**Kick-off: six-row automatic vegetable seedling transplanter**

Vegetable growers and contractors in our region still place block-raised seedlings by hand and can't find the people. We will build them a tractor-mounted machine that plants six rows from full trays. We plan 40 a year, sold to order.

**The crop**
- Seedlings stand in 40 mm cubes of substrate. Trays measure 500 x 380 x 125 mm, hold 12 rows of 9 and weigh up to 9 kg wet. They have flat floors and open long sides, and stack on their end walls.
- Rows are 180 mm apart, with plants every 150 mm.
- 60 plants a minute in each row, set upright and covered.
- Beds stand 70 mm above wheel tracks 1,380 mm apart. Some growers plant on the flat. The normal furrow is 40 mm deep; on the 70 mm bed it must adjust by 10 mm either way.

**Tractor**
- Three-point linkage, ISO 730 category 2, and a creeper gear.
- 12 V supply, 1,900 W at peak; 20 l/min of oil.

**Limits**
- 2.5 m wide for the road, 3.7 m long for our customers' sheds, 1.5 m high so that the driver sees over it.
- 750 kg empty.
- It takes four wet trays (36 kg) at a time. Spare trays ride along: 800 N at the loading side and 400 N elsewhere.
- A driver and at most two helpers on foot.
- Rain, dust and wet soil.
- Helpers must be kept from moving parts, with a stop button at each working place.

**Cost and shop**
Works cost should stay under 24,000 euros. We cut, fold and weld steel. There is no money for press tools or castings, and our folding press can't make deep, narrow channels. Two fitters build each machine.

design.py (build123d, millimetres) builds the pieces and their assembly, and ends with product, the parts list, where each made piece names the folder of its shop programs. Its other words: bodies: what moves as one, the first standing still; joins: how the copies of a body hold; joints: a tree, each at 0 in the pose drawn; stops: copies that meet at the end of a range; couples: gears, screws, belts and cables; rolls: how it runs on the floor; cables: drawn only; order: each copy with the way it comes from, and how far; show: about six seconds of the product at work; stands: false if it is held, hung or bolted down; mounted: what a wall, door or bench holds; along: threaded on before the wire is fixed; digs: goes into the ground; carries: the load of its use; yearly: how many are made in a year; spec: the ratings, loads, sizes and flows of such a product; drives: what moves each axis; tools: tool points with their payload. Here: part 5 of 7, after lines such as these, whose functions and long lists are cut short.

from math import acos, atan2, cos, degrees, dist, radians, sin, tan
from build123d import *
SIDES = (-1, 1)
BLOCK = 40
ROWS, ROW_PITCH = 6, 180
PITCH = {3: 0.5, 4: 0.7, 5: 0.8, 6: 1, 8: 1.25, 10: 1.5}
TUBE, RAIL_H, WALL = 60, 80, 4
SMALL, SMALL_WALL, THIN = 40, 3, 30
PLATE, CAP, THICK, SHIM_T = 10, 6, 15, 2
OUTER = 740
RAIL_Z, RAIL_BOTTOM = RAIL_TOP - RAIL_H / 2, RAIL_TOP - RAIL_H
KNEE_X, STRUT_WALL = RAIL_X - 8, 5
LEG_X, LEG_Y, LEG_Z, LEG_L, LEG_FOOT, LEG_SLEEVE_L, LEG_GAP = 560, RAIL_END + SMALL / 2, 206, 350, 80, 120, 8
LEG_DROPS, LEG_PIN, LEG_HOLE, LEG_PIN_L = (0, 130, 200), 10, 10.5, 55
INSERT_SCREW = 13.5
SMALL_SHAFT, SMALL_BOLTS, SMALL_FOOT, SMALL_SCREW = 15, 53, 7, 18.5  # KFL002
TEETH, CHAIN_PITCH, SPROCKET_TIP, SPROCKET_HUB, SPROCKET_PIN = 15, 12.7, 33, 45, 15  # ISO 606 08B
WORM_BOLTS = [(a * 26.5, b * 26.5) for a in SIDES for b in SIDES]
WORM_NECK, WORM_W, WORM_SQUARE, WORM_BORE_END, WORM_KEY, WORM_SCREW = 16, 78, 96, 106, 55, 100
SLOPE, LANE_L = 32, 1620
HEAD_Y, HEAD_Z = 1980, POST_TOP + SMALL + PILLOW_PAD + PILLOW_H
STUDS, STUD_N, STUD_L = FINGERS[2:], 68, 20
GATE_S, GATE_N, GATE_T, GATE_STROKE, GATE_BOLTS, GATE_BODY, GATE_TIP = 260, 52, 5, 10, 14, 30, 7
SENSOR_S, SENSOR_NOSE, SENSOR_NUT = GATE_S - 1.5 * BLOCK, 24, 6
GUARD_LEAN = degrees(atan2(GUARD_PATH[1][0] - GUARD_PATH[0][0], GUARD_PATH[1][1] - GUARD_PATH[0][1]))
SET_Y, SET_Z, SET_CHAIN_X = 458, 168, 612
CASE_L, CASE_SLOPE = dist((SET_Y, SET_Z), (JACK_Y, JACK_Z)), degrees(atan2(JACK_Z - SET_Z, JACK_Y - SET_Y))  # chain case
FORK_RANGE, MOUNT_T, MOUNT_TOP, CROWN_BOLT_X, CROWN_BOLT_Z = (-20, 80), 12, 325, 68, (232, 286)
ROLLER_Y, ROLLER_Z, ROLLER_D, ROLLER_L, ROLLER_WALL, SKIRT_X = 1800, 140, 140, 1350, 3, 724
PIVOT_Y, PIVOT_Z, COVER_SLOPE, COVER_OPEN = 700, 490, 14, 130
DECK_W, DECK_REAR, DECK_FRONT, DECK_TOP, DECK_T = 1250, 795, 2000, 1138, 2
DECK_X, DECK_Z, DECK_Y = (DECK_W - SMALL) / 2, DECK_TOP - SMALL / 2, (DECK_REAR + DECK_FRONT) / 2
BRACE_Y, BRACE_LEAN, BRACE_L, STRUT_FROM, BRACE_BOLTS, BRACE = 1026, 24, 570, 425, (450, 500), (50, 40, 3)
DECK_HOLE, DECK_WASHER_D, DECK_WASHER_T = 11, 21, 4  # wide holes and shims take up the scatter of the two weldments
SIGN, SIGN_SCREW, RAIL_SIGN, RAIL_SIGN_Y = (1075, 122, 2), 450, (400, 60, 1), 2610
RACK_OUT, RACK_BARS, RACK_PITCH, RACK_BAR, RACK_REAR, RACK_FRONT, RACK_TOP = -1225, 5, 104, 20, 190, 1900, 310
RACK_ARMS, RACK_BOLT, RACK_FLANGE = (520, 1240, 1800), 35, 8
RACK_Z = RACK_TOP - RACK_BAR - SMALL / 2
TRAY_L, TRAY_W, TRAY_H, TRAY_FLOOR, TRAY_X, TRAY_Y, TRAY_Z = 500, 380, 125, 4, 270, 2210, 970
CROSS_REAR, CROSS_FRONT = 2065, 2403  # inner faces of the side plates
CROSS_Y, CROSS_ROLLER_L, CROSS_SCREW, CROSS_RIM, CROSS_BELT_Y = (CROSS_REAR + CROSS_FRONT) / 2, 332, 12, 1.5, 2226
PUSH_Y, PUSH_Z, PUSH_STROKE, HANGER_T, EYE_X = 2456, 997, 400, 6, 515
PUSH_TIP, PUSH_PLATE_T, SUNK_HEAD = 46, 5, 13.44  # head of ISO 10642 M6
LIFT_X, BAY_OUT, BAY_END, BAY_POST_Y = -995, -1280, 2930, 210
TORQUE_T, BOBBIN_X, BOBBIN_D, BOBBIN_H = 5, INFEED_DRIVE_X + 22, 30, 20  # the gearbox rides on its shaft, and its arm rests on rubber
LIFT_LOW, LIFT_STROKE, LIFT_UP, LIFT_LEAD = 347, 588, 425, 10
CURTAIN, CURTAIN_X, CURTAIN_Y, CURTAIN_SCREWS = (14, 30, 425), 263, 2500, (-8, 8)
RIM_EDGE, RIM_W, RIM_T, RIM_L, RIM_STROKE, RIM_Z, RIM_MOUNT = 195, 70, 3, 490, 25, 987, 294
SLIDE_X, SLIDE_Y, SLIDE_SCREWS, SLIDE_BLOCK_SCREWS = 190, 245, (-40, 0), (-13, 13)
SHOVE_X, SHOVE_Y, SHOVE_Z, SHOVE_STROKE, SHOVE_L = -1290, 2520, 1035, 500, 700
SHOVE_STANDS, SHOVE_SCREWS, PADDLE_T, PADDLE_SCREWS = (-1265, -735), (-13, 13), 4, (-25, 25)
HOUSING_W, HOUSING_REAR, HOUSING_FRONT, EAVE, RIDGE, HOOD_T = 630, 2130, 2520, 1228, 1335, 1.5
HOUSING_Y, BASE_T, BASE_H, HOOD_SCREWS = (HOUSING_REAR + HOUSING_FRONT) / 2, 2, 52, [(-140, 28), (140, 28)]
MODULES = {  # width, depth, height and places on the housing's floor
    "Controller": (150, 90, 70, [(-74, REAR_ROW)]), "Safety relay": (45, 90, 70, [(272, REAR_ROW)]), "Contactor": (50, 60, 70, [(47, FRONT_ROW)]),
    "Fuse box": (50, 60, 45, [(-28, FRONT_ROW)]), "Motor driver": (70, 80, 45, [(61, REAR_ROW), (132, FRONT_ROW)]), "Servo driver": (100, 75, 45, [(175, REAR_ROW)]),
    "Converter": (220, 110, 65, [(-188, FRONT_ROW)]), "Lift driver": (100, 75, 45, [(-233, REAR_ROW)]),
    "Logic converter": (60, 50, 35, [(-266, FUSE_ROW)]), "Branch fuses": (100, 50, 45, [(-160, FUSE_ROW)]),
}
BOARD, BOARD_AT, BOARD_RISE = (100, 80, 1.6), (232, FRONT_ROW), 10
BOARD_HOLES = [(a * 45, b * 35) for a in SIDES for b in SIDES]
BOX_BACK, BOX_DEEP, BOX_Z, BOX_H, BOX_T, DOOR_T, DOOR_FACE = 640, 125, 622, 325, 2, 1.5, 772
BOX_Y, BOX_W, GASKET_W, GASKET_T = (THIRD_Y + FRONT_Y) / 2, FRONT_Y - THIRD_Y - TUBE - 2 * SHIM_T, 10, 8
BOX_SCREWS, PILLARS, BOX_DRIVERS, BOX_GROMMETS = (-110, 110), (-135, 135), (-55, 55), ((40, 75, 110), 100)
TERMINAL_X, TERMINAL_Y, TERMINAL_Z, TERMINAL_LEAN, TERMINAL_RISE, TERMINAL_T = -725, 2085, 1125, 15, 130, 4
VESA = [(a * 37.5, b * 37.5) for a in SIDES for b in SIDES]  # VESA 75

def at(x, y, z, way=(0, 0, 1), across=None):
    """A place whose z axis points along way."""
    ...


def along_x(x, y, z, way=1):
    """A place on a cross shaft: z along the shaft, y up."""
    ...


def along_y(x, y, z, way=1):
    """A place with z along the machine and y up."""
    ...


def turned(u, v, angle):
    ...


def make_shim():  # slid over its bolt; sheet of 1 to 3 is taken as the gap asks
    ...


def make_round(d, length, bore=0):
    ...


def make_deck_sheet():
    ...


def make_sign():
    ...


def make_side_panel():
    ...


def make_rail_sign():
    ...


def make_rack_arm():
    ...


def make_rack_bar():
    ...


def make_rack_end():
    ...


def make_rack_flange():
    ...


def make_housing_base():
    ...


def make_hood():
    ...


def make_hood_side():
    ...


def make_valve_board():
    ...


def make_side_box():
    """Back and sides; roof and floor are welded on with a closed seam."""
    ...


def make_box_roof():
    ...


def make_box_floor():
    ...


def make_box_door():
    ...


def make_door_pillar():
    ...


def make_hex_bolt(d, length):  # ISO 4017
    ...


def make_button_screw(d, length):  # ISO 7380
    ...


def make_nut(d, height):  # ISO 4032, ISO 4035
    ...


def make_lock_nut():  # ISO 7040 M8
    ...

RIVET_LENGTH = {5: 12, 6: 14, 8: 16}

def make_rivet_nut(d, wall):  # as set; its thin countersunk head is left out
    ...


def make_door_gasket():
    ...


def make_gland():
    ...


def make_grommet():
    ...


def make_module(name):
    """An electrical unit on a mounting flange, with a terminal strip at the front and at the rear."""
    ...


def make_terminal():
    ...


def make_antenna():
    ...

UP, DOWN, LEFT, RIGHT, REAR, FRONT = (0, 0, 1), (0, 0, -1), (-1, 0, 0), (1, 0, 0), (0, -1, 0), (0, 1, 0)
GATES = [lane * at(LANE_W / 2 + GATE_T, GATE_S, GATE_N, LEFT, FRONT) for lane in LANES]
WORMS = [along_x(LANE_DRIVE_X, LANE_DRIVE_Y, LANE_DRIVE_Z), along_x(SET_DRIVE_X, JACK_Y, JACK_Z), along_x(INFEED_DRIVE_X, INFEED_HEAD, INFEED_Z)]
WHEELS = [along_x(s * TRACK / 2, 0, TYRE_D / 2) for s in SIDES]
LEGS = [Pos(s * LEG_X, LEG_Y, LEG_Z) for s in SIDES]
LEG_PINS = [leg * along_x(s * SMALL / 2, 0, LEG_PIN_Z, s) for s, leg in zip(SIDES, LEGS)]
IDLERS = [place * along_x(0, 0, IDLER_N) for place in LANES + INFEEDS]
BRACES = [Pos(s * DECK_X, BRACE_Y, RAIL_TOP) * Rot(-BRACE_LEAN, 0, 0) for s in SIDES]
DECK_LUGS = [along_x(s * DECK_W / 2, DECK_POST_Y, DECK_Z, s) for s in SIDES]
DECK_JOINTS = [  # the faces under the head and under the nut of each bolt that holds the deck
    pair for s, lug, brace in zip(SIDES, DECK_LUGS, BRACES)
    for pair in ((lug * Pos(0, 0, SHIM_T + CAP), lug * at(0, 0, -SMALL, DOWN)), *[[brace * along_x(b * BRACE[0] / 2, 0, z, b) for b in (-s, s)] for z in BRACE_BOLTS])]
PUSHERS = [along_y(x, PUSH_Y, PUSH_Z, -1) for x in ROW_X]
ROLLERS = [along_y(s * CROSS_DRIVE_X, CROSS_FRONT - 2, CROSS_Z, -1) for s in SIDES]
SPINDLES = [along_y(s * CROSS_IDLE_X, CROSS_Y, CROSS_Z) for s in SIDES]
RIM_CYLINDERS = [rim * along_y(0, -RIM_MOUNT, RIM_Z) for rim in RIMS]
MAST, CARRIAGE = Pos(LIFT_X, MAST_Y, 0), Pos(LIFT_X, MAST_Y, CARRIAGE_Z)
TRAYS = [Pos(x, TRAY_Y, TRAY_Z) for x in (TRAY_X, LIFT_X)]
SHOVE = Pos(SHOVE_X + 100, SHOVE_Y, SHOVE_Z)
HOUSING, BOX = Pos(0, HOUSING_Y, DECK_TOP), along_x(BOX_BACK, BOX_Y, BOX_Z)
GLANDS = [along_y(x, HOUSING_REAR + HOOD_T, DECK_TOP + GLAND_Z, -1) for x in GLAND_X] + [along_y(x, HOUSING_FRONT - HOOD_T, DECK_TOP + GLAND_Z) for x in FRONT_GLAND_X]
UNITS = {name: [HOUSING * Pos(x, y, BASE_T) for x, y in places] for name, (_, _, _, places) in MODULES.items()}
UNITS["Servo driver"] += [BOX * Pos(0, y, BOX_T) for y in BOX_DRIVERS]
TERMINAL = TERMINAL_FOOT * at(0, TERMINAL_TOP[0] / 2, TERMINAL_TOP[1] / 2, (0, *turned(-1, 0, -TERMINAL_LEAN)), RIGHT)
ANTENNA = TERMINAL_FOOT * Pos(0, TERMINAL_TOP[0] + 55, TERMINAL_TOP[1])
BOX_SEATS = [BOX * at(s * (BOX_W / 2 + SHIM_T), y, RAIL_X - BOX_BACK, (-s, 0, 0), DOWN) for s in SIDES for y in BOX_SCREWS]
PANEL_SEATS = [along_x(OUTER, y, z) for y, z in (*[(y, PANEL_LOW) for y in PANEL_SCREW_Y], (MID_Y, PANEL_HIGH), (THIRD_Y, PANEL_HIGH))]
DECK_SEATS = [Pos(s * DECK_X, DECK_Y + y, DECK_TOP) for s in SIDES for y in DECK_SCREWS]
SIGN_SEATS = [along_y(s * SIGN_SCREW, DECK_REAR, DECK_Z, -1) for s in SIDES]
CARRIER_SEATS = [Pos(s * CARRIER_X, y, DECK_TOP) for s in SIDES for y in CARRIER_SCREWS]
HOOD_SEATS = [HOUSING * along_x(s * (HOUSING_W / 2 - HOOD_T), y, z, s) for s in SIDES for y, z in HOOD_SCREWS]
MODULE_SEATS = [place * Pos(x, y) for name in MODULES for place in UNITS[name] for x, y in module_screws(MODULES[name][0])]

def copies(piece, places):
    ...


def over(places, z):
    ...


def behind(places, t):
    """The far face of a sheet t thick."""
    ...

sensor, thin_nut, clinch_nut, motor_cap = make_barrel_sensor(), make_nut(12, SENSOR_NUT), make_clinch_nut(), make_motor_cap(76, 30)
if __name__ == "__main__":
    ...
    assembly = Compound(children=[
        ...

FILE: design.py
        *copies(make_shim(), [*[brace * at(s * SMALL / 2, 0, z, (s, 0, 0), FRONT) for brace in BRACES for s in SIDES for z in BRACE_BOLTS], *[lug * Rot(0, 0, -90) for lug in DECK_LUGS], *BOX_SEATS]),  # Shim
        *copies(make_lock_nut(), over([nut for _, nut in DECK_JOINTS], DECK_WASHER_T)),  # Deck nut
        Pos(0, DECK_Y, DECK_TOP) * make_deck_sheet(),  # Deck sheet-1
        *copies(make_rivet_nut(5, SMALL_WALL), DECK_SEATS + SIGN_SEATS),  # Deck rivet nut
        *copies(make_rivet_nut(6, SMALL_WALL), CARRIER_SEATS),  # Carrier rivet nut
        *copies(make_button_screw(5, 16), over(DECK_SEATS, DECK_T)),  # Deck screw
        Pos(0, DECK_REAR, DECK_Z) * make_sign(),  # Sign-1
        *copies(make_button_screw(5, 16), over(SIGN_SEATS, SIGN[2])),  # Sign screw
        Pos(OUTER, 0, 0) * make_side_panel(),  # Side panel-1
        *copies(make_button_screw(5, 16), over(PANEL_SEATS, SIGN[2])),  # Panel screw
        along_x(OUTER, RAIL_SIGN_Y, RAIL_Z) * make_rail_sign(),  # Rail sign-1
        *copies(make_rack_flange(), [along_x(-OUTER - THICK, y, RACK_Z, -1) for y in RACK_ARMS]),  # Rack flange

        *copies(make_rack_arm(), [along_x(RACK_OUT, y, RACK_Z) for y in RACK_ARMS]),  # Rack arm
        *copies(make_rack_bar(), [along_y(RACK_OUT + RACK_BAR / 2 + k * RACK_PITCH, RACK_REAR + RACK_BAR, RACK_TOP - RACK_BAR / 2) for k in range(RACK_BARS)]),  # Rack bar
        along_x(RACK_OUT, RACK_REAR + RACK_BAR / 2, RACK_TOP - RACK_BAR / 2) * make_rack_end(),  # Rack end-1
        *copies(make_hex_bolt(8, 20), [along_x(-OUTER - THICK - RACK_FLANGE, y + s * RACK_BOLT, RACK_Z, -1) * Rot(0, 0, 90) for y in RACK_ARMS for s in SIDES]),  # Rack bolt

        HOUSING * make_housing_base(),  # Housing base-1
        *copies(make_button_screw(6, 16), over(CARRIER_SEATS, BASE_T)),  # Housing screw
        HOUSING * make_hood(),  # Hood-1
        *copies(make_hood_side(), [HOUSING * Pos(s * (HOUSING_W - HOOD_T) / 2, 0, 0) for s in SIDES]),  # Hood side
        *copies(clinch_nut, behind(HOOD_SEATS, BASE_T)),  # Hood nut
        *copies(make_button_screw(4, 6), over(HOOD_SEATS, HOOD_T)),  # Hood screw
        *copies(make_gland(), GLANDS),  # Gland
        *copies(make_nut(16, 8), [gland * Pos(0, 0, -BASE_T - 8) for gland in GLANDS]),  # Gland nut
        *copies(make_module("Controller"), UNITS["Controller"]),  # Controller
        *copies(make_module("Safety relay"), UNITS["Safety relay"]),  # Safety relay
        *copies(make_module("Contactor"), UNITS["Contactor"]),  # Contactor
        *copies(make_module("Fuse box"), UNITS["Fuse box"]),  # Fuse box
        *copies(make_module("Motor driver"), UNITS["Motor driver"]),  # Motor driver
        *copies(make_module("Servo driver"), UNITS["Servo driver"]),  # Servo driver
        *copies(make_module("Converter"), UNITS["Converter"]),  # Converter
        *copies(make_module("Lift driver"), UNITS["Lift driver"]),  # Lift driver
        *copies(make_module("Logic converter"), UNITS["Logic converter"]),  # Logic converter
        *copies(make_module("Branch fuses"), UNITS["Branch fuses"]),  # Branch fuses
        *copies(clinch_nut, behind(MODULE_SEATS, BASE_T)),  # Module nut
        *copies(make_button_screw(4, 6), over(MODULE_SEATS, 2)),  # Module screw
        HOUSING * Pos(*BOARD_AT, BOARD_RISE) * make_valve_board(),  # Valve board-1
        *copies(make_round(4.2, BOARD_RISE, 3), [HOUSING * Pos(*BOARD_AT) * Pos(x, y) for x, y in BOARD_HOLES]),  # Standoff
        *copies(make_button_screw(3, 6), [HOUSING * Pos(*BOARD_AT, BOARD_RISE + BOARD[2]) * Pos(x, y) for x, y in BOARD_HOLES]),  # Board screw
        BOX * make_side_box(),  # Side box-1
        BOX * Pos(0, (BOX_H - BOX_T) / 2, 0) * make_box_roof(),  # Box roof-1
        BOX * Pos(0, (BOX_T - BOX_H) / 2, 0) * make_box_floor(),  # Box floor-1
        *copies(make_hex_bolt(6, 16), over(BOX_SEATS, SHIM_T + BOX_T)),  # Box bolt
        *copies(make_grommet(), [BOX * along_y(x, -BOX_H / 2, BOX_GROMMETS[1]) for x in BOX_GROMMETS[0]]),  # Grommet
        *copies(make_door_pillar(), [BOX * Pos(0, y, (BOX_T + DOOR_FACE - DOOR_T - BOX_BACK) / 2) for y in PILLARS]),  # Door pillar
        along_x(DOOR_FACE, BOX_Y, BOX_Z, -1) * make_box_door(),  # Box door-1
        along_x(DOOR_FACE - DOOR_T, BOX_Y, BOX_Z, -1) * make_door_gasket(),  # Door gasket-1
        *copies(make_button_screw(5, 10), [along_x(x, BOX_Y, BOX_Z + z, s) for x, s in ((BOX_BACK, -1), (DOOR_FACE, 1)) for z in PILLARS]),  # Pillar screw
        TERMINAL * Pos(0, 0, TERMINAL_T) * make_terminal(),  # Terminal-1
        *copies(make_button_screw(4, 10), [TERMINAL * at(x, y, 0, DOWN) for x, y in VESA]),  # Terminal screw
        ANTENNA * Pos(0, 0, TERMINAL_T) * make_antenna(),  # Antenna-1
        ANTENNA * at(0, 0, 0, DOWN) * make_hex_bolt(8, 12),  # Antenna bolt-1
    ])


# ---------------------------------------------------------------- the product


def of(name, *numbers):
    return [f"{name}-{n}" for n in numbers]


def every(name, count):
    return of(name, *range(1, count + 1))


def part(name, index, per):
    """The copies that belong to the index-th unit, when each unit has per of them."""
    return of(name, *range((index - 1) * per + 1, index * per + 1))


def made(material, finish, names):
    return {name: {"folder": name.lower().replace(" ", "_"), "material": material, "finish": finish} for name in names.split(", ")}


def standard(size, names):
    return {name: {"bought": size} for name in names.split(", ")}


def unit(title, material, parts):
    """The parts of one bought unit, each with its finish, grams and threads."""
    return {name: {"bought": title, "material": material, "finish": finish, "grams": grams, **({"threads": threads} if threads else {})} for name, (finish, grams, *threads) in parts.items()}


def thread(d, start, end, pitch=None, male=False):
    return {"male": male, "d": d, "pitch": pitch or PITCH[d], "from": list(start), "to": list(end)}


def rivet_nut(name, d, wall):
    bore = thread(d, (0, 0, -wall - 1), (0, 0, -RIVET_LENGTH[d]))
    return {name: {"bought": f"blind rivet nut M{d}, knurled, for a wall of {wall}", "material": "steel", "finish": "zinc steel", "grams": d - 3, "threads": [bore], "set": True}}


def joined(how, *pairs):
    """Joins each copy on the left to each copy on the right."""
    return [[a, b, how] for left, right in pairs for a in ([left] if isinstance(left, str) else left) for b in ([right] if isinstance(right, str) else right)]


def put(names, way=None, travel=60):
    return {"put": [names] if isinstance(names, str) else list(names), **({"from": list(way), "travel": travel} if way else {})}


def moved(names, *path):
    return {**put(names), "path": [list(move) for move in path]}


def both_sides(names, travel=60, inward=False):
    """The first half from the left and the second from the right; inward: each from the middle."""
    half = len(names) // 2
    return [put(names[:half], RIGHT if inward else LEFT, travel), put(names[half:], LEFT if inward else RIGHT, travel)]


def group(name, steps, way=None, travel=60, path=None):
    """What is built aside, and the step that puts it in."""
    return [{"group": name, "steps": steps}, {**put("@" + name, way, travel), **({"path": path} if path else {})}]


def spliced(names):  # belts are threaded and laced, chains closed by a connecting link; both are drawn endless
    return [{"put": [name], "in_place": "threaded"} for name in names]


def joint(name, kind, at, axis, span=None, on="frame", **more):
    return {"name": name, "type": kind, "on": on, "moves": name, "at": list(at), "axis": list(axis), **({"range": list(span)} if span else {}), **more}


RED, BLACK, GREY, STEEL, ALUMINIUM = "#c8202c paint", "#26282c paint", "#777c7c paint", "stainless steel", "aluminium"
S235, S355, DC01, INOX = "mild steel S235", "structural steel S355", "steel DC01", "stainless steel 304"
N = range(1, ROWS + 1)
TWO, ALL_IDLERS = (1, 2), range(1, len(IDLERS) + 1)
UP_LANE, OFF_LANE = (0, *turned(1, 0, SLOPE)), (0, *turned(0, 1, SLOPE))
UP_BRACE, OFF_BRACE, OFF_TERMINAL = (0, *turned(0, 1, -BRACE_LEAN)), (0, *turned(-1, 0, -BRACE_LEAN)), (0, *turned(-1, 0, -TERMINAL_LEAN))
UP_CASE, OFF_CASE, OFF_GUARD = (0, *turned(1, 0, CASE_SLOPE)), (0, *turned(0, 1, CASE_SLOPE)), (0, *turned(-1, 0, -GUARD_LEAN))
ALL_SHANKS = ["Long shank-1", *every("Shank", 10), "Long shank-2"]
ALL_POSTS = [*every("Post", 4), *every("Bar post", 2), "Box post-1", "Stop post-1", "Hitch mast-1"]
RAILS, DECK_SIDES = ["Left rail-1", "Right rail-1"], ["Left deck side-1", "Right deck side-1"]
WORM_TAPS = [thread(6, (x, y, 0), (x, y, 14)) for x, y in WORM_BOLTS]
COLLAR_TAP = thread(5, (15, 0, WORM_SCREW), (10, 0, WORM_SCREW))
INSERT_TAP = thread(6, (0, 14.8, INSERT_SCREW), (0, 10, INSERT_SCREW))
SENSOR_THREAD = thread(12, (0, 0, -24), (0, 0, SENSOR_NOSE), 1, male=True)
BLOCK_WHEEL, RIB_WHEEL = "pneumatic wheel 370 x 125, block tread", "pneumatic wheel 370 x 125, ribbed"

PIECES = {
    **made(S235, RED, "Lane beam, Air tube, Post, Bar post, Box post, Stop post, Hitch mast, Cross tube, Top rail, Stub post, Cover beam, Tube cap, "
           "Mast stay, Knee brace, Tail rest, Stack stop, Rack pad, Crush sleeve, Pulley guard, Front top rail, Cross rod, Leg sleeve, Parking leg, Leg foot, Sensor lug, Guard stay, "
           "Clamp hook, Fork mount, Tension lug, Entry horn, Tail lug, Guard post, Left infeed guide, Right infeed guide, Shelf wedge, Mast hanger, Platform bar, Platform wing, "
           "Side plate, Beam lug, End tab, Bearing pad, Roller skirt, Left cheek, Right cheek, Gearbox plate, Bearing stand, Hoop, Hinge lug, Deck post, Deck lug, Brace channel, "
           "Rear cross plate, Front cross plate, Upright, Upright cap, Outrigger, Bay rail, Pillow pad, Infeed plate, Infeed channel, Infeed saddle, Mast base, Rear bay post, Front bay post, Bay tie, Shelf post, "
           "Switch bar, Rear shelf, Front shelf, Cylinder lug, Pusher stand, Tool beam, Cover rest, Rear clamp, Front clamp, Sleeve, Shank, Long shank, "
           "Fork crown, Fork leg, Upper fork jaw, Lower fork jaw, Carriage, Lift arm, Platform, Paddle, Deck rear, Deck front, Left deck side, Right deck side, Deck joist, Brace strut, Carrier, Gusset, "
           "Terminal bracket, Rack flange, Rack arm, Rack bar, Rack end"),
    **made(S355, RED, "Left rail, Right rail, Front beam, Front cross tube, Mast strut, Hitch lug, Hitch pin, Top lug, Covering blade"),
    **made(S355, GREY, "Left shoe cheek, Right shoe cheek"),
    **made("wear steel 450 HB", GREY, "Shoe nose, Shoe sole"),
    **made(S235, "#b9bdbd paint", "Drive bracket, Bracket lid"),
    **made(S235, BLACK, "Hinge boss, Roller tube, Roller end, Pulse ring, Case back, Handle plate"),
    **made(S355, BLACK, "Roller shaft"),
    **made(S235, "zinc steel", "Outer spacer, Inner spacer, Lane bar, Door pillar"),
    **made("steel C45", "zinc steel", "Wheel axle, Head shaft, Setting shaft, Lane stub, Jackshaft, Infeed shaft"),
    **made("hardened shaft steel", "chrome", "Mast rod"),
    **made(DC01, BLACK, "Cover, Housing base, Hood, Hood side, Case band, Case side, Case lid"),
    **made(DC01, "#e2b91c paint", "Guard band, Guard side, Guard back"),
    **made(DC01, "#d5d8d4 paint", "Side box, Box roof, Box floor, Box door"),
    **made(INOX, STEEL, "Lane channel, Lane foot, Lane guide, Top rod, Gate plate, Idler axle, Disc hub, Setting disc, Slider bed, Push plate, Rim bar, Handle, Lane collar, Tray fence, "
           "Tail plate, Left lane guide, Left top rod, Rim guide, Shim, Jaw packer"),
    **made("aluminium 6061-T6", ALUMINIUM, "Pulley, Idler, Cross roller, Pusher beam, Pusher hanger"),
    **made("aluminium 5052-H32", ALUMINIUM, "Deck sheet, Gate pad"),
    **made("aluminium 5052-H32", "white paint", "Sign, Cover sign, Side panel, Rail sign"),
    **made("acetal (POM)", "white plastic", "Chain slipper"),
    **made("PC", "clear", "Side guard, Rear guard"),
    **made("foam", "black foam", "Foam ring, Gate cushion"),
    **made("FR4", "green", "Valve board"),
    # Screws in tapped holes and rivet nuts, the cover's pivot bolts among them, go in with medium threadlocker.
    **standard("ISO4017 M10x110", "Fork bolt"), **standard("ISO4017 M10x30", "Pillow bolt"), **standard("ISO4017 M10x25", "Flange bolt, Axle bolt, Pivot bolt, Crown bolt"),
    **standard("ISO7089 M10", "Pillow washer, Crown washer"), **standard("STUD M5x20", "Guide stud"),
    **standard("ISO4017 M8x80", "Clamp bolt, Deck bolt"), **standard("ISO4017 M8x50", "Upright bolt"), **standard("ISO4017 M8x40", "Slipper bolt"), **standard("ISO4017 M8x16", "Tail bolt"),
    **standard("ISO4017 M6x60", "Tension screw"), **standard("ISO4017 M6x30", "Hook bolt"), **standard("ISO7380 M6x12", "Idler bolt"), **standard("ISO10642 M4x10", "Pad screw"),
    **standard("ISO4017 M8x20", "Spindle bolt, Jack bolt, Rack bolt, Foot bolt, Air bolt"), **standard("ISO4017 M8x12", "Antenna bolt, Bobbin bolt"), **standard("ISO4017 M6x50", "Bar bolt"),
    **standard("ISO4017 M6x20", "Gearbox bolt"), **standard("ISO4017 M6x16", "Box bolt, Case bolt"), **standard("ISO4017 M6x12", "Bracket bolt, Shank bolt"),
    **standard("ISO4762 M10x25", "Mast screw"), **standard("ISO4762 M8x25", "Cover stop"), **standard("ISO4762 M6x20", "Hanger screw"),
    **standard("ISO4762 M6x16", "Gearbox screw, Bush screw, Stand screw"), **standard("ISO4762 M6x14", "Small bearing screw"), **standard("ISO4762 M5x30", "Valve screw"),
    **standard("ISO4762 M5x20", "Nut screw"), **standard("ISO4762 M5x16", "Servo screw, Fitting screw"), **standard("ISO4762 M5x12", "Paddle screw"),
    **standard("ISO4762 M4x35", "Gate screw"), **standard("ISO4762 M4x16", "Slide screw, Curtain screw"),
    **standard("ISO7380 M6x16", "Housing screw"), **standard("ISO7380 M5x16", "Deck screw, Sign screw, Panel screw, Bay screw"), **standard("ISO7380 M5x10", "Guard screw, Pillar screw"),
    **standard("ISO7380 M4x10", "Terminal screw"), **standard("ISO7380 M4x8", "Rim screw"), **standard("ISO7380 M4x6", "Guide screw, Hood screw, Module screw, Lid screw"), **standard("ISO7380 M3x6", "Board screw"),
    **standard("CLINCH M4", "Guide nut, Hood nut, Module nut, Lid nut"), **standard("ISO4032 M6", "Sleeve nut, Tension nut"), **standard("ISO4026 M6x10", "Collar set screw"),
    **rivet_nut("Large rivet nut", 8, WALL), **rivet_nut("Rivet nut", 6, WALL), **rivet_nut("Small rivet nut", 5, WALL),
    **rivet_nut("Carrier rivet nut", 6, SMALL_WALL), **rivet_nut("Deck rivet nut", 5, SMALL_WALL), **rivet_nut("Bay rivet nut", 5, SMALL_WALL), **rivet_nut("Strut rivet nut", 5, STRUT_WALL),
    **standard("ISO4026 M6x20", "Roller set screw"), **standard("ISO4026 M6x16", "Pulley set screw"), **standard("ISO4026 M6x12", "Sprocket set screw"),
    **standard("ISO4026 M6x6", "Pillow set screw, Flange set screw"), **standard("ISO4026 M5x5", "Output set screw"), **standard("ISO4026 M4x4", "Small set screw"),
    **standard("ISO7040 M8", "Deck nut, Slipper nut"), **standard("ISO4035 M16x1.5", "Rim nose nut, Gland nut"), **standard("ISO4035 M12x1", "Sensor nut, Tray sensor nut, Switch nut, Bay eye nut, Pulse sensor nut, Cover switch nut"),
    **standard("ISO10642 M6x16", "Rod screw"), **standard("ISO4035 M6", "Rim rod nut"), **standard("STANDOFF M3x10", "Standoff"),
    **standard("BEARING 6204", "Wheel bearing outer, Wheel bearing inner"), **standard("BEARING 6001", "Idler bearing outer, Idler bearing inner"),
    "Gland": {"bought": "GLAND M16", "finish": "#8a5a3c plastic"},
    **unit("cylinder nose nut M22 x 1.5", "steel", {"Nose nut": ("zinc steel", 40, thread(22, (0, 0, 0), (0, 0, 10), 1.5))}),
    **unit("heavy washer DIN 7349 M8", "steel", {"Deck washer": ("zinc steel", 9)}),
    **unit("parallel key DIN 6885 A 6 x 6 x 25", "steel", {"Key": ("steel", 7)}),
    **unit("spring pin ISO 8752 6 x 45", "spring steel", {"Spring pin": ("blackened steel", 6)}),
    **unit("spring pin ISO 8752 6 x 45, zinc flake", "spring steel", {"Leg stop pin": ("zinc steel", 6)}),
    **unit("spring pin ISO 8752 6 x 32, stainless", "stainless steel", {"Hub pin": (STEEL, 4)}),
    **unit("ball lock pin 10 x 45", "stainless steel", {"Leg pin": (STEEL, 60)}),
    **unit("rubber bobbin mount 30 x 20, stud and tapped hole M8", "rubber", {
        "Bobbin": ("black rubber", 40, thread(8, (0, 0, 0), (0, 0, -15), male=True), thread(8, (0, 0, BOBBIN_H), (0, 0, BOBBIN_H - 9)))}),
    **unit("self-adhesive sealing strip 10 x 8, closed-cell EPDM foam", "foam", {"Door gasket": ("black foam", 14)}),
    **unit("sealed pillow block bearing UCP204", "cast iron", {"Pillow block": ("#33507a paint", 570), "Pillow insert": ("steel", 90, INSERT_TAP)}),
    **unit("sealed flange bearing UCFL204", "cast iron", {"Flange bearing": ("#33507a paint", 390), "Flange insert": ("steel", 90, INSERT_TAP)}),
    **unit("sealed flange bearing KFL002", "zinc", {"Small bearing": ("zinc", 70), "Small insert": ("steel", 40, thread(4, (0, 11, SMALL_SCREW), (0, 7.5, SMALL_SCREW)))}),
    **unit(BLOCK_WHEEL, "rubber", {"Block tyre": ("#2b2b2b rubber", 2600)}), **unit(BLOCK_WHEEL, "steel", {"Black rim": (BLACK, 2200)}),
    **unit(RIB_WHEEL, "rubber", {"Rib tyre": ("#4a4844 rubber", 2400)}), **unit(RIB_WHEEL, "steel", {"Red rim": (RED, 2200)}),
    **unit("rubber end grip 15, yellow", "rubber EPDM", {"Left grip": ("#d9ae2a rubber", 20)}),
    **unit("rubber end grip 15, violet", "rubber EPDM", {"Right grip": ("#5b2f8e rubber", 20)}),
    **unit("rubber buffer 25 x 10 with stud M6", "rubber", {"Buffer": ("black rubber", 14, thread(6, (0, 0, 0), (0, 0, -12), male=True))}),
    **unit("grommet 20", "rubber EPDM", {"Grommet": ("black rubber", 3)}),
    **unit("cable grommet 12, long, for a tube of 40", "rubber EPDM", {"Cable bush": ("black rubber", 2)}),
    **unit("tube plug 30", "rubber EPDM", {"Tube plug": ("black rubber", 8)}),
    **unit("conveyor belt, grip top, 40 x 2 x 3405, laced", "rubber", {"Lane belt": ("#1f6b45 rubber", 330)}),
    **unit("conveyor belt, coated fabric, 40 x 2 x 1665, laced", "rubber", {"Infeed belt": ("#1f6b45 rubber", 170)}),
    **unit("conveyor belt, polyurethane, 280 x 2 x 1425, laced", "rubber", {"Cross belt": ("#1f6b45 rubber", 950)}),
    **unit("roller chain 08B, 38 links", "steel", {"Lane chain": ("blackened steel", 340)}),
    **unit("roller chain 08B, 74 links", "steel", {"Setting chain": ("blackened steel", 660)}),
    **unit("sprocket 08B, 15 teeth, bore 20 with keyway", "steel", {"Drive sprocket": ("blackened steel", 300, thread(6, (SPROCKET_HUB / 2, 0, SPROCKET_PIN), (10, 0, SPROCKET_PIN)))}),
    **unit("sprocket 08B, 15 teeth, bore 20 with pin hole", "steel", {"Driven sprocket": ("blackened steel", 300)}),
    **unit("worm gear motor, brushless 24 V 120 W, 50:1", "aluminium", {
        "Lane gearbox": ("#34507a paint", 2000, *WORM_TAPS), "Lane motor": ("#34507a paint", 1400), "Lane motor cap": (ALUMINIUM, 200), "Lane output": ("steel", 320, COLLAR_TAP)}),
    **unit("worm gear motor, brushless 24 V 60 W, 50:1", "aluminium", {
        "Infeed gearbox": ("#34507a paint", 2000, *WORM_TAPS), "Infeed motor": ("#34507a paint", 1200), "Infeed motor cap": (ALUMINIUM, 200), "Infeed output": ("steel", 320, COLLAR_TAP)}),
    **unit("servo motor 24 V 200 W with encoder and worm gearbox 50:1", "aluminium", {
        "Setting gearbox": (BLACK, 2000, *WORM_TAPS), "Setting flange": (ALUMINIUM, 100), "Setting servo": (BLACK, 1800), "Setting encoder": (ALUMINIUM, 150), "Setting output": ("steel", 320, COLLAR_TAP)}),
    **unit("servo motor 24 V 200 W with encoder and planetary gearbox 10:1", "aluminium", {"Cross servo": (BLACK, 2100), "Servo shaft": ("steel", 70)}),
    **unit("conveyor roller 60 x 310 with sealed bearings", "steel", {
        "Idle roller": ("zinc steel", 800), "Idle spindle": ("steel", 450, *[thread(8, (0, 0, s * (CROSS_FRONT - CROSS_Y)), (0, 0, s * (CROSS_FRONT - CROSS_Y - 20))) for s in SIDES])}),
    **unit("servo motor 24 V 200 W with encoder and brake, on worm jack 4:1 with ball screw 16 x 10", "steel", {"Lift jack": (BLACK, 4200), "Lift screw": ("steel", 1000), "Lift nut": ("steel", 220)}),
    **unit("flanged linear ball bush 25, triple length, with wipers", "steel", {"Ball bush": ("steel", 1150)}),
    **unit("profile rail 15 x 100 with block and wipers", "steel", {"Slide rail": ("steel", 125), "Slide block": ("steel", 90, *[thread(4, (x, 0, 24), (x, 0, 17)) for x in SLIDE_BLOCK_SCREWS])}),
    **unit("air cylinder ISO 6432, 25 x 400, non-turning rod, cushioned, with rail and magnetic switch", "aluminium", {
        "Row switch": ("black plastic", 12),
        "Row cylinder": (ALUMINIUM, 420, thread(22, (0, 0, 0), (0, 0, 22), 1.5, True)), "Row rod": ("chrome", 300, thread(6, (0, 0, PUSH_TIP), (0, 0, PUSH_TIP - 16)))}),
    **unit("air cylinder ISO 6432, 16 x 25, double acting, with rail and two-point magnetic switch", "aluminium", {
        "Rim switch": ("black plastic", 12),
        "Rim cylinder": (ALUMINIUM, 80, thread(16, (0, 0, 0), (0, 0, 18), 1.5, True)), "Rim rod": ("chrome", 25, thread(6, (0, 0, 22), (0, 0, 38), male=True))}),
    **unit("compact air cylinder 16 x 10, spring return", "aluminium", {"Gate cylinder": (ALUMINIUM, 65), "Gate rod": ("chrome", 18, thread(4, (0, 0, GATE_TIP), (0, 0, GATE_TIP - 8)))}),
    **unit("rodless air cylinder 25 x 500, guided, with two magnetic switches", "aluminium", {
        "Tray switch": ("black plastic", 8),
        "Tray cylinder": (ALUMINIUM, 1900, *[thread(6, (x - SHOVE_X, 20, z), (x - SHOVE_X, 10, z)) for x in SHOVE_STANDS for z in SHOVE_SCREWS]),
        "Tray cylinder slide": (BLACK, 300, *[thread(5, (x, 0, 35), (x, 0, 25)) for x in PADDLE_SCREWS])}),
    **unit("valve terminal, 7 slices of two valves, 24 V 1 W each, with throttles, two regulator plates and dump valve", "aluminium", {"Valve terminal": ("#3a3d40 plastic", 900)}),
    **unit("air receiver 14 l, 10 bar, with relief valve, drain and pilot valve", "steel", {"Receiver": (RED, 9000)}),
    **unit("twin compressor with hydraulic motor, 200 l/min at 0.6 MPa from 15 l/min of oil, with unloader", "aluminium", {"Compressor": (BLACK, 14000)}),
    **unit("filter regulator G1/4 with gauge", "aluminium", {"Regulator": ("#3a3d40 plastic", 400)}),
    **unit("keyed supply socket 12 V 175 A with fuse", "PA6-GF30", {"Supply socket": ("black plastic", 200)}),
    **unit("emergency stop button, two break contacts, in box", "PC", {"Stop box": ("yellow plastic", 120), "Stop button": ("red plastic", 20)}),
    **unit("push button, one make contact, in box", "PC", {"Button box": ("light grey plastic", 120), "Infeed button": ("white plastic", 15)}),
    **unit("sensor distributor, ten keyed M8 sockets", "PA6-GF30", {"Sensor hub": ("black plastic", 130)}),
    **unit("capacitive sensor M12, 24 V, range 8", "brass", {"Block sensor": ("chrome", 30, SENSOR_THREAD)}),
    **unit("photoelectric sensor M12, 24 V", "brass", {"Tray sensor": ("chrome", 30, SENSOR_THREAD)}),
    **unit("photoelectric sensor M12, 24 V, range 50", "brass", {"Bay eye": ("chrome", 30, SENSOR_THREAD)}),
    **unit("inductive sensor M12, 24 V, range 8", "brass", {"Pulse sensor": ("chrome", 30, SENSOR_THREAD)}),
    **unit("inductive safety switch M12, 24 V, range 4, two channels", "brass", {"Cover switch": ("chrome", 30, SENSOR_THREAD)}),
    **unit("safety light curtain 24 V, height 400, sender or receiver", "aluminium", {"Light curtain": ("yellow paint", 220, *[thread(4, (0, y, 0), (0, y, -14)) for y in CURTAIN_SCREWS])}),
    **unit("inductive sensor M12, 24 V, range 4", "brass", {"Lift switch": ("chrome", 30, SENSOR_THREAD)}),
    **unit("programmable controller 24 V, 32 inputs, 24 outputs, CAN", "PC", {"Controller": ("light grey plastic", 550)}),
    **unit("safety relay 24 V, three circuits of two channels", "PC", {"Safety relay": ("yellow plastic", 250)}),
    **unit("contactor 24 V 100 A", "PA6-GF30", {"Contactor": ("black plastic", 350)}),
    **unit("fuse box, 150 A and 10 A", "PA6-GF30", {"Fuse box": ("black plastic", 120)}),
    **unit("fuse block 100 A, six blade fuses 3 A to 30 A, with return bar", "PA6-GF30", {"Branch fuses": ("black plastic", 180)}),
    **unit("brushless motor driver 24 V 10 A", "aluminium", {"Motor driver": (BLACK, 200)}),
    **unit("servo driver 24 V 25 A peak, CAN", "aluminium", {"Servo driver": (BLACK, 320)}),
    **unit("converter 12 V to 24 V 80 A", "aluminium", {"Converter": (ALUMINIUM, 2600)}),
    **unit("converter 9 to 18 V to 24 V 3 A", "aluminium", {"Logic converter": (ALUMINIUM, 160)}),
    **unit("servo driver 24 V 15 A peak, CAN, with brake output", "aluminium", {"Lift driver": (BLACK, 320)}),
    **unit("touch terminal 24 V 6 W with handle, VESA 75", "PC", {"Terminal": ("#26282c plastic", 800, *[thread(4, (x, y, 0), (x, y, 9)) for x, y in VESA])}),
    **unit("satellite speed sensor 24 V 1 W", "ASA", {"Antenna": ("white plastic", 300, thread(8, (0, 0, 0), (0, 0, 12)))}),
    "Tray": {"bought": "seedling tray 500 x 380, stacking", "material": "PP", "finish": "black plastic", "grams": 900, "prop": True},
}

BODIES = {
    "frame": ["Left rail-1"],
    "left wheel": ["Block tyre-1", "Black rim-1", *of("Wheel bearing outer", 1, 2)],
    "right wheel": ["Rib tyre-1", "Red rim-1", *of("Wheel bearing outer", 3, 4)],
    **{f"fork {i}": [f"Fork crown-{i}", *part("Fork leg", i, 2), f"Wheel axle-{i}", f"Inner spacer-{i}", *part("Outer spacer", i, 2), *part("Axle bolt", i, 2), *part("Wheel bearing inner", i, 2)] for i in TWO},
    **{f"leg {i}": [f"Parking leg-{i}", f"Leg foot-{i}", f"Leg stop pin-{i}"] for i in TWO},
    **{f"leg pin {i}": [f"Leg pin-{i}"] for i in TWO},
    "levelling roller": ["Roller tube-1", *every("Roller end", 4), *every("Roller shaft", 2), "Pulse ring-1", *of("Flange insert", 4, 5), *of("Flange set screw", 4, 5)],
    "cover": ["Cover-1", "Cover sign-1", *every("Hinge boss", 2), *every("Handle plate", 2), *every("Handle", 2)],
    "lane drive": ["Lane output-1", "Lane stub-1", *of("Key", 1, 4), "Drive sprocket-1", "Sprocket set screw-1", "Output set screw-1"],
    "head shaft": ["Head shaft-1", *every("Pulley", 6), *every("Pulley set screw", 6), *every("Pillow insert", 3), *every("Pillow set screw", 3), "Driven sprocket-1", "Spring pin-1"],
    **{f"idler {i}": [f"Idler-{i}", *part("Idler bearing outer", i, 2)] for i in ALL_IDLERS},
    **{f"gate {i}": [f"Gate rod-{i}", f"Gate pad-{i}", f"Pad screw-{i}", f"Gate cushion-{i}"] for i in N},
    "setting drive": ["Setting output-1", "Jackshaft-1", *of("Key", 2, 5), "Drive sprocket-2", "Sprocket set screw-2", "Output set screw-2", "Flange insert-3", "Flange set screw-3"],
    "setting shaft": ["Setting shaft-1", *every("Disc hub", 6), *every("Setting disc", 12), *every("Foam ring", 24), *every("Hub pin", 6), *every("Flange insert", 2), *every("Flange set screw", 2), "Driven sprocket-2", "Spring pin-2"],
    **{f"row pusher {i}": [f"Row rod-{i}", f"Rod screw-{i}", f"Push plate-{i}"] for i in N},
    **{f"cross belt {i}": [f"Cross roller-{i}", f"Servo shaft-{i}", f"Roller set screw-{i}", f"Small insert-{i}", f"Small set screw-{i}"] for i in TWO},
    **{f"cross idler {i}": [f"Idle roller-{i}"] for i in TWO},
    "infeed": ["Infeed output-1", "Infeed shaft-1", "Key-3", "Output set screw-3", *of("Pulley", 7, 8), *of("Pulley set screw", 7, 8), *of("Pillow insert", 4, 5), *of("Pillow set screw", 4, 5)],
    "lift": ["Carriage-1", *every("Lift arm", 2), "Platform-1", "Platform bar-1", *every("Platform wing", 2), *every("Ball bush", 2), *every("Bush screw", 4), "Lift nut-1", *every("Nut screw", 2)],
    **{f"tray {i}": [f"Tray-{i}"] for i in TWO},
    "lift screw": ["Lift screw-1"],
    **{f"rim bar {i}": [f"Rim bar-{i}", f"Rim guide-{i}", *part("Slide block", i, 2), *part("Rim screw", i, 4), f"Rim rod-{i}", *part("Rim rod nut", i, 2)] for i in TWO},
    "tray pusher": ["Tray cylinder slide-1", "Paddle-1", *every("Paddle screw", 2)],
}

MODULE_COPIES = [f"{name}-{k}" for name in MODULES for k in range(1, len(UNITS[name]) + 1)]
IN_BOX = of("Servo driver", 2, 3)
MODULE_SCREWS = {name: part("Module screw", k, 2) for k, name in enumerate(MODULE_COPIES, 1)}
BOX_NUTS = [nut for k, name in enumerate(MODULE_COPIES, 1) if name in IN_BOX for nut in part("Module nut", k, 2)]
BASE_NUTS = [nut for nut in every("Module nut", 2 * len(MODULE_COPIES)) if nut not in BOX_NUTS]
RIVET_NUTS = [  # the tube, its nuts, and the side from which they are set
    ("Lane beam-1", every("Large rivet nut", 12), UP), *[(f"Air tube-{i}", of("Large rivet nut", *range(12 + i, 21, 2)), UP) for i in TWO], ("Air tube-1", of("Large rivet nut", 21), UP),
    *[(f"Bar post-{i}", of("Rivet nut", i), REAR) for i in TWO], ("Box post-1", of("Rivet nut", 3, 4), FRONT), ("Stop post-1", of("Rivet nut", 5, 6), REAR), ("Right rail-1", of("Rivet nut", 7, 8), DOWN),
    *[(tube, part("Small rivet nut", k, 2), way) for k, (tube, way) in enumerate(
        (("Hitch mast-1", FRONT), ("Stop post-1", FRONT), ("Stub post-1", LEFT), ("Hitch mast-1", LEFT), ("Lane beam-1", REAR), ("Right rail-1", RIGHT)), 1)],
    ("Bar post-2", of("Small rivet nut", 13), RIGHT), ("Box post-1", of("Small rivet nut", 14), RIGHT), ("Mast strut-1", every("Strut rivet nut", 2), RIGHT),
    *[(tube, part("Bay rivet nut", k, 2), way) for k, (tube, way) in enumerate((("Rear bay post-1", LEFT), ("Front bay post-1", LEFT), ("Guard post-1", REAR), ("Guard post-2", REAR)), 1)],
]
DECK_NUTS = [*[(DECK_SIDES[i - 1], part("Deck rivet nut", i, 3), UP) for i in TWO], ("Deck rear-1", of("Deck rivet nut", 7, 8), REAR), *[(f"Carrier-{i}", part("Carrier rivet nut", i, 2), UP) for i in TWO]]

# Steel is MIG welded, stainless and thin sheet TIG welded; stainless joins steel with 309L filler.
JOINS = [
    *joined("weld", (RAILS, ["Tool beam-1", "Lane beam-1", "Front beam-1", *every("Air tube", 2)]),
            (every("Mast stay", 2), ["Mast strut-1", "Front cross tube-1"]), ("Knee brace-1", ["Left rail-1", "Post-4"]), ("Knee brace-2", ["Right rail-1", "Stop post-1"]), ("Tail lug-1", "Mast strut-1"),
            ("Front top rail-1", of("Post", 3, 4)), ("Front top rail-2", ["Box post-1", "Stop post-1"]), (every("Cross rod", 2), every("Bar post", 2)), ("Right cheek-1", "Guard stay-1"),
            ("Front beam-1", every("Leg sleeve", 2)), *zip(every("Parking leg", 2), every("Leg foot", 2)), ("Cover beam-1", "Sensor lug-1"), ("Stack stop-2", of("Sensor lug", 2, 3)),
            ("Rear cross plate-1", of("Tension lug", 1, 3)), ("Front cross plate-1", of("Tension lug", 2, 4)), ("Front shelf-1", ["Entry horn-1", *every("Shelf wedge", 2)]),
            ("Left infeed guide-1", ["Rear bay post-1", "Front bay post-1", "Bay rail-1"]), ("Right infeed guide-1", [*of("Post", 3, 4), "Outrigger-2"]),
            ("Mast hanger-1", "Mast base-1"), (every("Guard post", 2), ["Mast base-1", "Rear shelf-1"]),
            ("Left rail-1", every("Rack pad", 3)), (every("Stack stop", 2), ["Mast base-1", "Rear shelf-1"]), *zip(every("Slider bed", 2), every("Tray fence", 2)),
            *zip(every("Infeed channel", 2), every("Pulley guard", 2)),
            ("Left rail-1", [*of("Post", 1, 3, 4), "Bar post-1", "Stub post-1", "Beam lug-1", "Bearing pad-1", "Roller skirt-1", "Hoop-1", *every("Outrigger", 2), "Bearing stand-4", "Mast hanger-1"]),
            ("Right rail-1", ["Post-2", "Bar post-2", "Box post-1", "Stop post-1", "Stub post-2", "Side plate-1", *of("Bearing pad", 2, 3), "Roller skirt-2", "Hoop-1"]),
            *zip(ALL_POSTS, every("Tube cap", 9)), ("Cover beam-1", [*every("Stub post", 2), *of("Tube cap", 10, 11), *every("Hinge lug", 2)]),
            ("Cross tube-1", of("Post", 1, 2)), ("Cross tube-2", every("Bar post", 2)), ("Cross tube-3", [*every("Top rail", 2), *every("Deck post", 2)]),
            ("Cross tube-4", ["Post-3", "Box post-1", "Rear cross plate-1"]), ("Front cross tube-1", ["Post-4", "Stop post-1", "Front cross plate-1", "Mast strut-1", *every("Upright", 2)]),
            ("Top rail-1", ["Bar post-1", "Post-3", "Left cheek-1", "Shelf post-1"]), ("Top rail-2", ["Bar post-2", "Box post-1", "Right cheek-1"]),
            ("Left cheek-1", "Post-1"), ("Right cheek-1", ["Post-2", "Gearbox plate-1"]), ("Side plate-1", "End tab-1"), (every("Bearing stand", 3), of("Cross tube", 3, 4)),
            ("Front beam-1", ["Hitch mast-1", *every("Hitch lug", 2)]), ("Hitch mast-1", ["Mast strut-1", *every("Top lug", 2)]), *zip(every("Hitch lug", 2), every("Hitch pin", 2)),
            *zip(every("Pillow pad", 5), [*every("Bearing stand", 3), "Bay rail-1", "Bearing stand-4"]),
            *zip(every("Deck post", 2), every("Deck lug", 2)), *zip(every("Upright", 2), every("Upright cap", 2)), ("Lane beam-1", every("Brace channel", 2)),
            (every("Slider bed", 2), ["Rear cross plate-1", "Front cross plate-1"]), (every("Outrigger", 2), "Bay rail-1"),
            ("Outrigger-1", of("Infeed saddle", 1, 2)), ("Outrigger-2", of("Infeed saddle", 3, 4)), *zip(2 * every("Infeed channel", 2), every("Infeed saddle", 4)),
            ("Rear bay post-1", ["Mast base-1", "Bay rail-1", "Bay tie-1", "Rear shelf-1"]), ("Front bay post-1", ["Bay rail-1", "Bay tie-1", "Front shelf-1"]), ("Shelf post-2", ["Tube cap-4", "Front shelf-1"]),
            ("Switch bar-1", "Mast base-1"), ("Rear shelf-1", ["Shelf post-1", "Switch bar-1", "Cylinder lug-1"]), ("Front shelf-1", ["Cylinder lug-2", *every("Pusher stand", 2)]),
            ("Roller tube-1", every("Roller end", 4)), ("Roller shaft-1", [*of("Roller end", 1, 3), "Pulse ring-1"]), ("Roller shaft-2", of("Roller end", 2, 4)),
            ("Tool beam-1", ["Beam lug-1", "Side plate-1", *every("Cover rest", 2)]), *zip(ALL_SHANKS, every("Covering blade", 12)),
            *[(f"Rear clamp-{i}", [*part("Sleeve", i, 2), f"Clamp hook-{i}"]) for i in N], *[(f"Sleeve-{k}", part("Sleeve nut", k, 2)) for k in range(1, 2 * ROWS + 1)],
            *[([f"Left shoe cheek-{i}", f"Right shoe cheek-{i}"], [f"Front clamp-{i}", f"Shoe sole-{i}"]) for i in N], *[(f"Shoe sole-{i}", part("Shoe nose", i, 2)) for i in N],
            *[pair for i in N for pair in ((f"Shoe nose-{2 * i - 1}", [f"Left shoe cheek-{i}", f"Shoe nose-{2 * i}"]), (f"Shoe nose-{2 * i}", f"Right shoe cheek-{i}"))],
            *[(f"Fork crown-{i}", part("Fork leg", i, 2)) for i in TWO], *[(f"Fork mount-{i}", [f"Upper fork jaw-{i}", f"Lower fork jaw-{i}"]) for i in TWO],
            *[(f"Lane channel-{i}", [f"Lane foot-{i}", f"Gate plate-{i}", f"Lane collar-{i}", *part("Tail plate", i, 2)]) for i in N],
            *zip(every("Lane guide", ROWS), every("Top rod", ROWS)), *zip(every("Left lane guide", ROWS), every("Left top rod", ROWS)), *[(f"Disc hub-{i}", part("Setting disc", i, 2)) for i in N],
            ("Drive bracket-1", "Bracket lid-1"), ("Guard band-1", ["Guard side-1", "Guard back-1"]), ("Case band-1", ["Case side-1", "Case back-1"]),
            ("Cover-1", [*every("Hinge boss", 2), *every("Handle plate", 2)]), *zip(every("Handle plate", 2), every("Handle", 2)), ("Hood-1", every("Hood side", 2)),
            ("Side box-1", ["Box roof-1", "Box floor-1"]), *zip(every("Rim bar", 2), every("Rim guide", 2)), ("Platform bar-1", ["Platform-1", *every("Platform wing", 2)]),
            (every("Lift arm", 2), ["Carriage-1", "Platform-1", "Platform bar-1"]), (DECK_SIDES, ["Deck rear-1", "Deck front-1", "Deck joist-1"]), *zip(DECK_SIDES, every("Brace strut", 2)),
            ("Deck front-1", [*every("Carrier", 2), "Terminal bracket-1"]), *zip(every("Carrier", 2), every("Gusset", 2)),
            *zip(DECK_SIDES, of("Crush sleeve", 1, 4)), ("Brace strut-1", of("Crush sleeve", 2, 3)), ("Brace strut-2", of("Crush sleeve", 5, 6)),
            *zip(every("Rack arm", 3), every("Rack flange", 3)), (every("Rack bar", RACK_BARS), [*every("Rack arm", 3), "Rack end-1"])),
    *joined("glue", *[(f"Setting disc-{2 * i - k}", part("Foam ring", i, 4)[1 - k::2]) for i in N for k in (0, 1)], *zip(every("Gate pad", ROWS), every("Gate cushion", ROWS)),
            ("Cover sign-1", "Cover-1"), ("Rail sign-1", "Right rail-1"), ("Door gasket-1", "Box door-1")),
    *joined("press", *[(f"Idler-{i}", part("Idler bearing outer", i, 2)) for i in ALL_IDLERS], *zip(every("Hub pin", ROWS), every("Disc hub", ROWS)), *zip(every("Leg stop pin", 2), every("Parking leg", 2)),
            *[(guide, part("Guide stud", 2 * i - k, len(STUDS))) for i in N for k, guide in enumerate((f"Lane guide-{i}", f"Left lane guide-{i}"))]),
    *joined("press", ("Black rim-1", of("Wheel bearing outer", 1, 2)), ("Red rim-1", of("Wheel bearing outer", 3, 4)), ("Housing base-1", every("Standoff", 4)),
            ("Lane bar-1", every("Tube plug", 2)), ("Left grip-1", "Long shank-1"), ("Right grip-1", "Long shank-2"), *zip(every("Spring pin", 2), every("Driven sprocket", 2))),
    *joined("press", *[(f"Lane channel-{i}", part("Guide nut", i, 6)) for i in N], ("Housing base-1", [*every("Hood nut", 4), *BASE_NUTS]), ("Side box-1", BOX_NUTS), ("Case side-1", every("Lid nut", 2))),
    *joined("crimp", *[(tube, nuts) for tube, nuts, _ in RIVET_NUTS + DECK_NUTS]),  # rivet nuts are upset behind the wall
    *joined("snap", ("Box floor-1", every("Grommet", 3)), *[(f"Carrier-{i}", part("Cable bush", i, 5)) for i in TWO]),
]

JOINTS = [
    *[joint(f"fork {i}", "slide", wheel.position, UP, FORK_RANGE, holds_by=[f"Fork crown-{i}", f"Fork mount-{i}"]) for i, wheel in enumerate(WHEELS, 1)],
    *[joint(name, "hinge", wheel.position, RIGHT, on=f"fork {i}") for i, name, wheel in zip(TWO, ("left wheel", "right wheel"), WHEELS)],
    *[joint(f"leg pin {i}", "slide", pin.position, way, (0, LEG_PIN_L), loose=True) for i, pin, way in zip(TWO, LEG_PINS, (LEFT, RIGHT))],
    *[joint(f"leg {i}", "slide", leg.position, DOWN, (-LEG_GAP, LEG_DROPS[-1]), after={f"leg pin {i}": LEG_PIN_L}, holds_by=[f"Leg pin-{i}", f"Parking leg-{i}"]) for i, leg in enumerate(LEGS, 1)],
    joint("levelling roller", "hinge", (0, ROLLER_Y, ROLLER_Z), RIGHT),
    joint("cover", "hinge", (0, PIVOT_Y, PIVOT_Z), LEFT, (0, COVER_OPEN), holds_by="hand"),
    *[joint(name, "hinge", worm.position, RIGHT) for name, worm in zip(("lane drive", "setting drive", "infeed"), WORMS)],
    joint("head shaft", "hinge", (0, HEAD_Y, HEAD_Z), RIGHT),
    joint("setting shaft", "hinge", (0, SET_Y, SET_Z), RIGHT),
    *[joint(f"idler {i}", "hinge", place.position, RIGHT) for i, place in enumerate(IDLERS, 1)],
    *[joint(f"gate {i}", "slide", gate.position, LEFT, (0, GATE_STROKE)) for i, gate in enumerate(GATES, 1)],
    *[joint(f"row pusher {i}", "slide", place.position, REAR, (0, PUSH_STROKE)) for i, place in enumerate(PUSHERS, 1)],
    *[joint(f"cross belt {i}", "hinge", place.position, FRONT) for i, place in enumerate(ROLLERS, 1)],
    *[joint(f"cross idler {i}", "hinge", place.position, FRONT) for i, place in enumerate(SPINDLES, 1)],
    joint("lift", "slide", CARRIAGE.position, UP, (-LIFT_UP, LIFT_STROKE - LIFT_UP)),
    joint("lift screw", "hinge", CARRIAGE.position, UP),
    *[joint(f"rim bar {i}", "slide", place.position, way, (0, RIM_STROKE)) for i, place, way in zip(TWO, RIM_CYLINDERS, (REAR, FRONT))],
    joint("tray pusher", "slide", SHOVE.position, RIGHT, (0, SHOVE_STROKE)),
    # The trays only lie on belts and rim bars. An empty one runs 200 out over the right end and waits to be lifted off
    joint("tray 1", "slide", TRAYS[0].position, RIGHT, (0, TRAY_L), loose=True),
    joint("tray 2", "slide", TRAYS[1].position, RIGHT, (0, BLOCK / 2 - TRAY_X - LIFT_X), loose=True),
]

STOPS_AT = [
    {"joint": "cover", "at": 0, "between": ["Cover-1", "Buffer-1"]},
    {"joint": "cover", "at": COVER_OPEN, "between": ["Cover-1", "Cover stop-1"]},
    *[{"joint": f"{name} {i}", "at": end, "between": [f"{stem} rod-{i}", f"{stem} cylinder-{i}"]}
      for name, stem, count, stroke in (("gate", "Gate", N, GATE_STROKE), ("row pusher", "Row", N, PUSH_STROKE), ("rim bar", "Rim", TWO, RIM_STROKE)) for i in count for end in (0, stroke)],
    *[{"joint": f"fork {i}", "at": end, "between": [f"Fork crown-{i}", f"Crown bolt-{4 * i - k}"]} for i in TWO for k, end in enumerate(FORK_RANGE)],
    *[{"joint": f"leg {i}", "at": end, "between": [f"{stop}-{i}", f"Leg sleeve-{i}"]} for i in TWO for stop, end in (("Leg foot", -LEG_GAP), ("Leg stop pin", LEG_DROPS[-1]))],
    {"joint": "lift", "at": -LIFT_UP, "between": ["Ball bush-1", "Mast base-1"]},
    {"joint": "lift", "at": LIFT_STROKE - LIFT_UP, "between": ["Carriage-1", "Rear shelf-1"]},
    *[{"joint": "tray pusher", "at": end, "between": ["Tray cylinder slide-1", "Tray cylinder-1"]} for end in (0, SHOVE_STROKE)],
]

COUPLES = [
    {"follows": "head shaft", "drive": "lane drive", "between": ["Driven sprocket-1", "Drive sprocket-1"], "belt": "Lane chain-1"},
    {"follows": "setting shaft", "drive": "setting drive", "between": ["Driven sprocket-2", "Drive sprocket-2"], "belt": "Setting chain-1"},
    *[{"follows": f"idler {i}", "drive": "head shaft", "between": [f"Idler-{i}", f"Pulley-{i}"], "belt": f"Lane belt-{i}"} for i in N],
    *[{"follows": f"idler {ROWS + i}", "drive": "infeed", "between": [f"Idler-{ROWS + i}", f"Pulley-{ROWS + i}"], "belt": f"Infeed belt-{i}"} for i in TWO],
    *[{"follows": f"cross idler {i}", "drive": f"cross belt {i}", "between": [f"Idle roller-{i}", f"Cross roller-{i}"], "belt": f"Cross belt-{i}"} for i in TWO],
    {"follows": "lift screw", "drive": "lift", "ratio": -360 / LIFT_LEAD, "between": ["Lift screw-1", "Lift nut-1"], "unit": True},
]

# Motors: shaft torque x ratio x efficiency (worm 0.65, jack 0.63, planetary 0.9); the drivers of the lift and the cross belts limit their peaks. Cylinders: piston area x pressure, less friction and spring.
DRIVES = [
    {"joint": "lane drive", "by": ["Lane gearbox-1", "Lane output-1"], "rated": 12, "peak": 24, "speed": 360},
    {"joint": "setting drive", "by": ["Setting gearbox-1", "Setting output-1"], "rated": 20, "peak": 40, "speed": 360},
    {"joint": "infeed", "by": ["Infeed gearbox-1", "Infeed output-1"], "rated": 6, "peak": 12, "speed": 360},
    *[{"joint": f"cross belt {i}", "by": [f"Cross servo-{i}", f"Servo shaft-{i}"], "rated": 5.7, "peak": 10, "speed": 1800} for i in TWO],
    {"joint": "lift", "by": ["Lift jack-1", "Lift nut-1"], "rated": 1000, "peak": 1200, "speed": 120, "brake": True},
    *[{"joint": f"row pusher {i}", "by": [f"Row cylinder-{i}", f"Row rod-{i}"], "rated": 105, "peak": 120, "speed": 300} for i in N],
    *[{"joint": f"gate {i}", "by": [f"Gate cylinder-{i}", f"Gate rod-{i}"], "rated": 25, "peak": 28, "speed": 200} for i in N],
    *[{"joint": f"rim bar {i}", "by": [f"Rim cylinder-{i}", f"Rim rod-{i}"], "rated": 75, "peak": 85, "speed": 100} for i in TWO],
    {"joint": "tray pusher", "by": ["Tray cylinder-1", "Tray cylinder slide-1"], "rated": 100, "peak": 120, "speed": 300},
]


def bearing(kind, i):
    return [f"Pillow block-{i}" if kind == "Pillow" else f"{kind} bearing-{i}", f"{kind} insert-{i}"]


def gear_motor(stem, motor, cap):
    return [f"{stem} gearbox-1", f"{stem} output-1", f"{motor}-1", f"{cap}-1"]


FRAME_STEPS = [
    put("Left rail-1"), put(["Lane beam-1", "Front beam-1", *every("Air tube", 2)], RIGHT), put("Right rail-1", RIGHT), put("Tool beam-1", REAR), put(every("Cover rest", 2), FRONT),
    put(every("Bearing pad", 3), UP, 150), put([*ALL_POSTS, *every("Stub post", 2)], UP), put(every("Tube cap", 9), UP),
    put("Cross tube-1", REAR, 100), put(every("Cross rod", 2), FRONT), put("Cross tube-2", UP, 300), put(["Cross tube-4", "Front cross tube-1"], UP, 100), put([*every("Top rail", 2), *every("Front top rail", 2), "Mast strut-1"], UP, 100), put("Cross tube-3", UP, 100),
    put(every("Mast stay", 2), UP, 100), put(every("Knee brace", 2), FRONT), put("Tail lug-1", UP), put(every("Rack pad", 3), LEFT), put(every("Leg sleeve", 2), FRONT),
    put("Cover beam-1", UP), *both_sides(of("Tube cap", 10, 11)), put(every("Hinge lug", 2), UP), put(["Beam lug-1", "Left cheek-1"], LEFT), put(["Side plate-1", "Right cheek-1"], RIGHT),
    put("End tab-1", REAR), put("Gearbox plate-1", RIGHT), put("Guard stay-1", UP), put("Sensor lug-1", REAR), put(every("Roller skirt", 2), DOWN), put([*every("Hitch lug", 2), "Hoop-1"], UP, 120),
    *both_sides(every("Hitch pin", 2)), *both_sides(every("Top lug", 2)), put([*every("Deck post", 2), *every("Brace channel", 2)], UP), *both_sides(every("Deck lug", 2)), put(every("Bearing stand", 3), UP), put(every("Pillow pad", 3), UP),
    put(["Rear cross plate-1", "Front cross plate-1"], UP), put(every("Tension lug", 4), UP), put(every("Upright", 2), FRONT), put([*every("Upright cap", 2), *every("Slider bed", 2)], UP), put(every("Tray fence", 2), UP),
    put([*every("Outrigger", 2), "Bearing stand-4"], UP), put("Mast hanger-1", LEFT), put(["Mast base-1", "Bay rail-1"], LEFT),
    put(["Rear bay post-1", "Front bay post-1", "Switch bar-1", *every("Shelf post", 2), *every("Stack stop", 2), *every("Guard post", 2)], UP), put(of("Sensor lug", 2, 3), FRONT),
    put("Bay tie-1", LEFT), put(of("Pillow pad", 4, 5), UP), put(every("Infeed saddle", 4), UP), put(every("Infeed channel", 2), UP), put(every("Pulley guard", 2), FRONT),
    put(["Left infeed guide-1", "Right infeed guide-1"], UP, 600),
    put(["Rear shelf-1", "Front shelf-1"], UP), put([*every("Cylinder lug", 2), *every("Pusher stand", 2), "Entry horn-1"], UP), put(every("Shelf wedge", 2), DOWN),
    *[put(nuts, way, 20) for _, nuts, way in RIVET_NUTS],
]
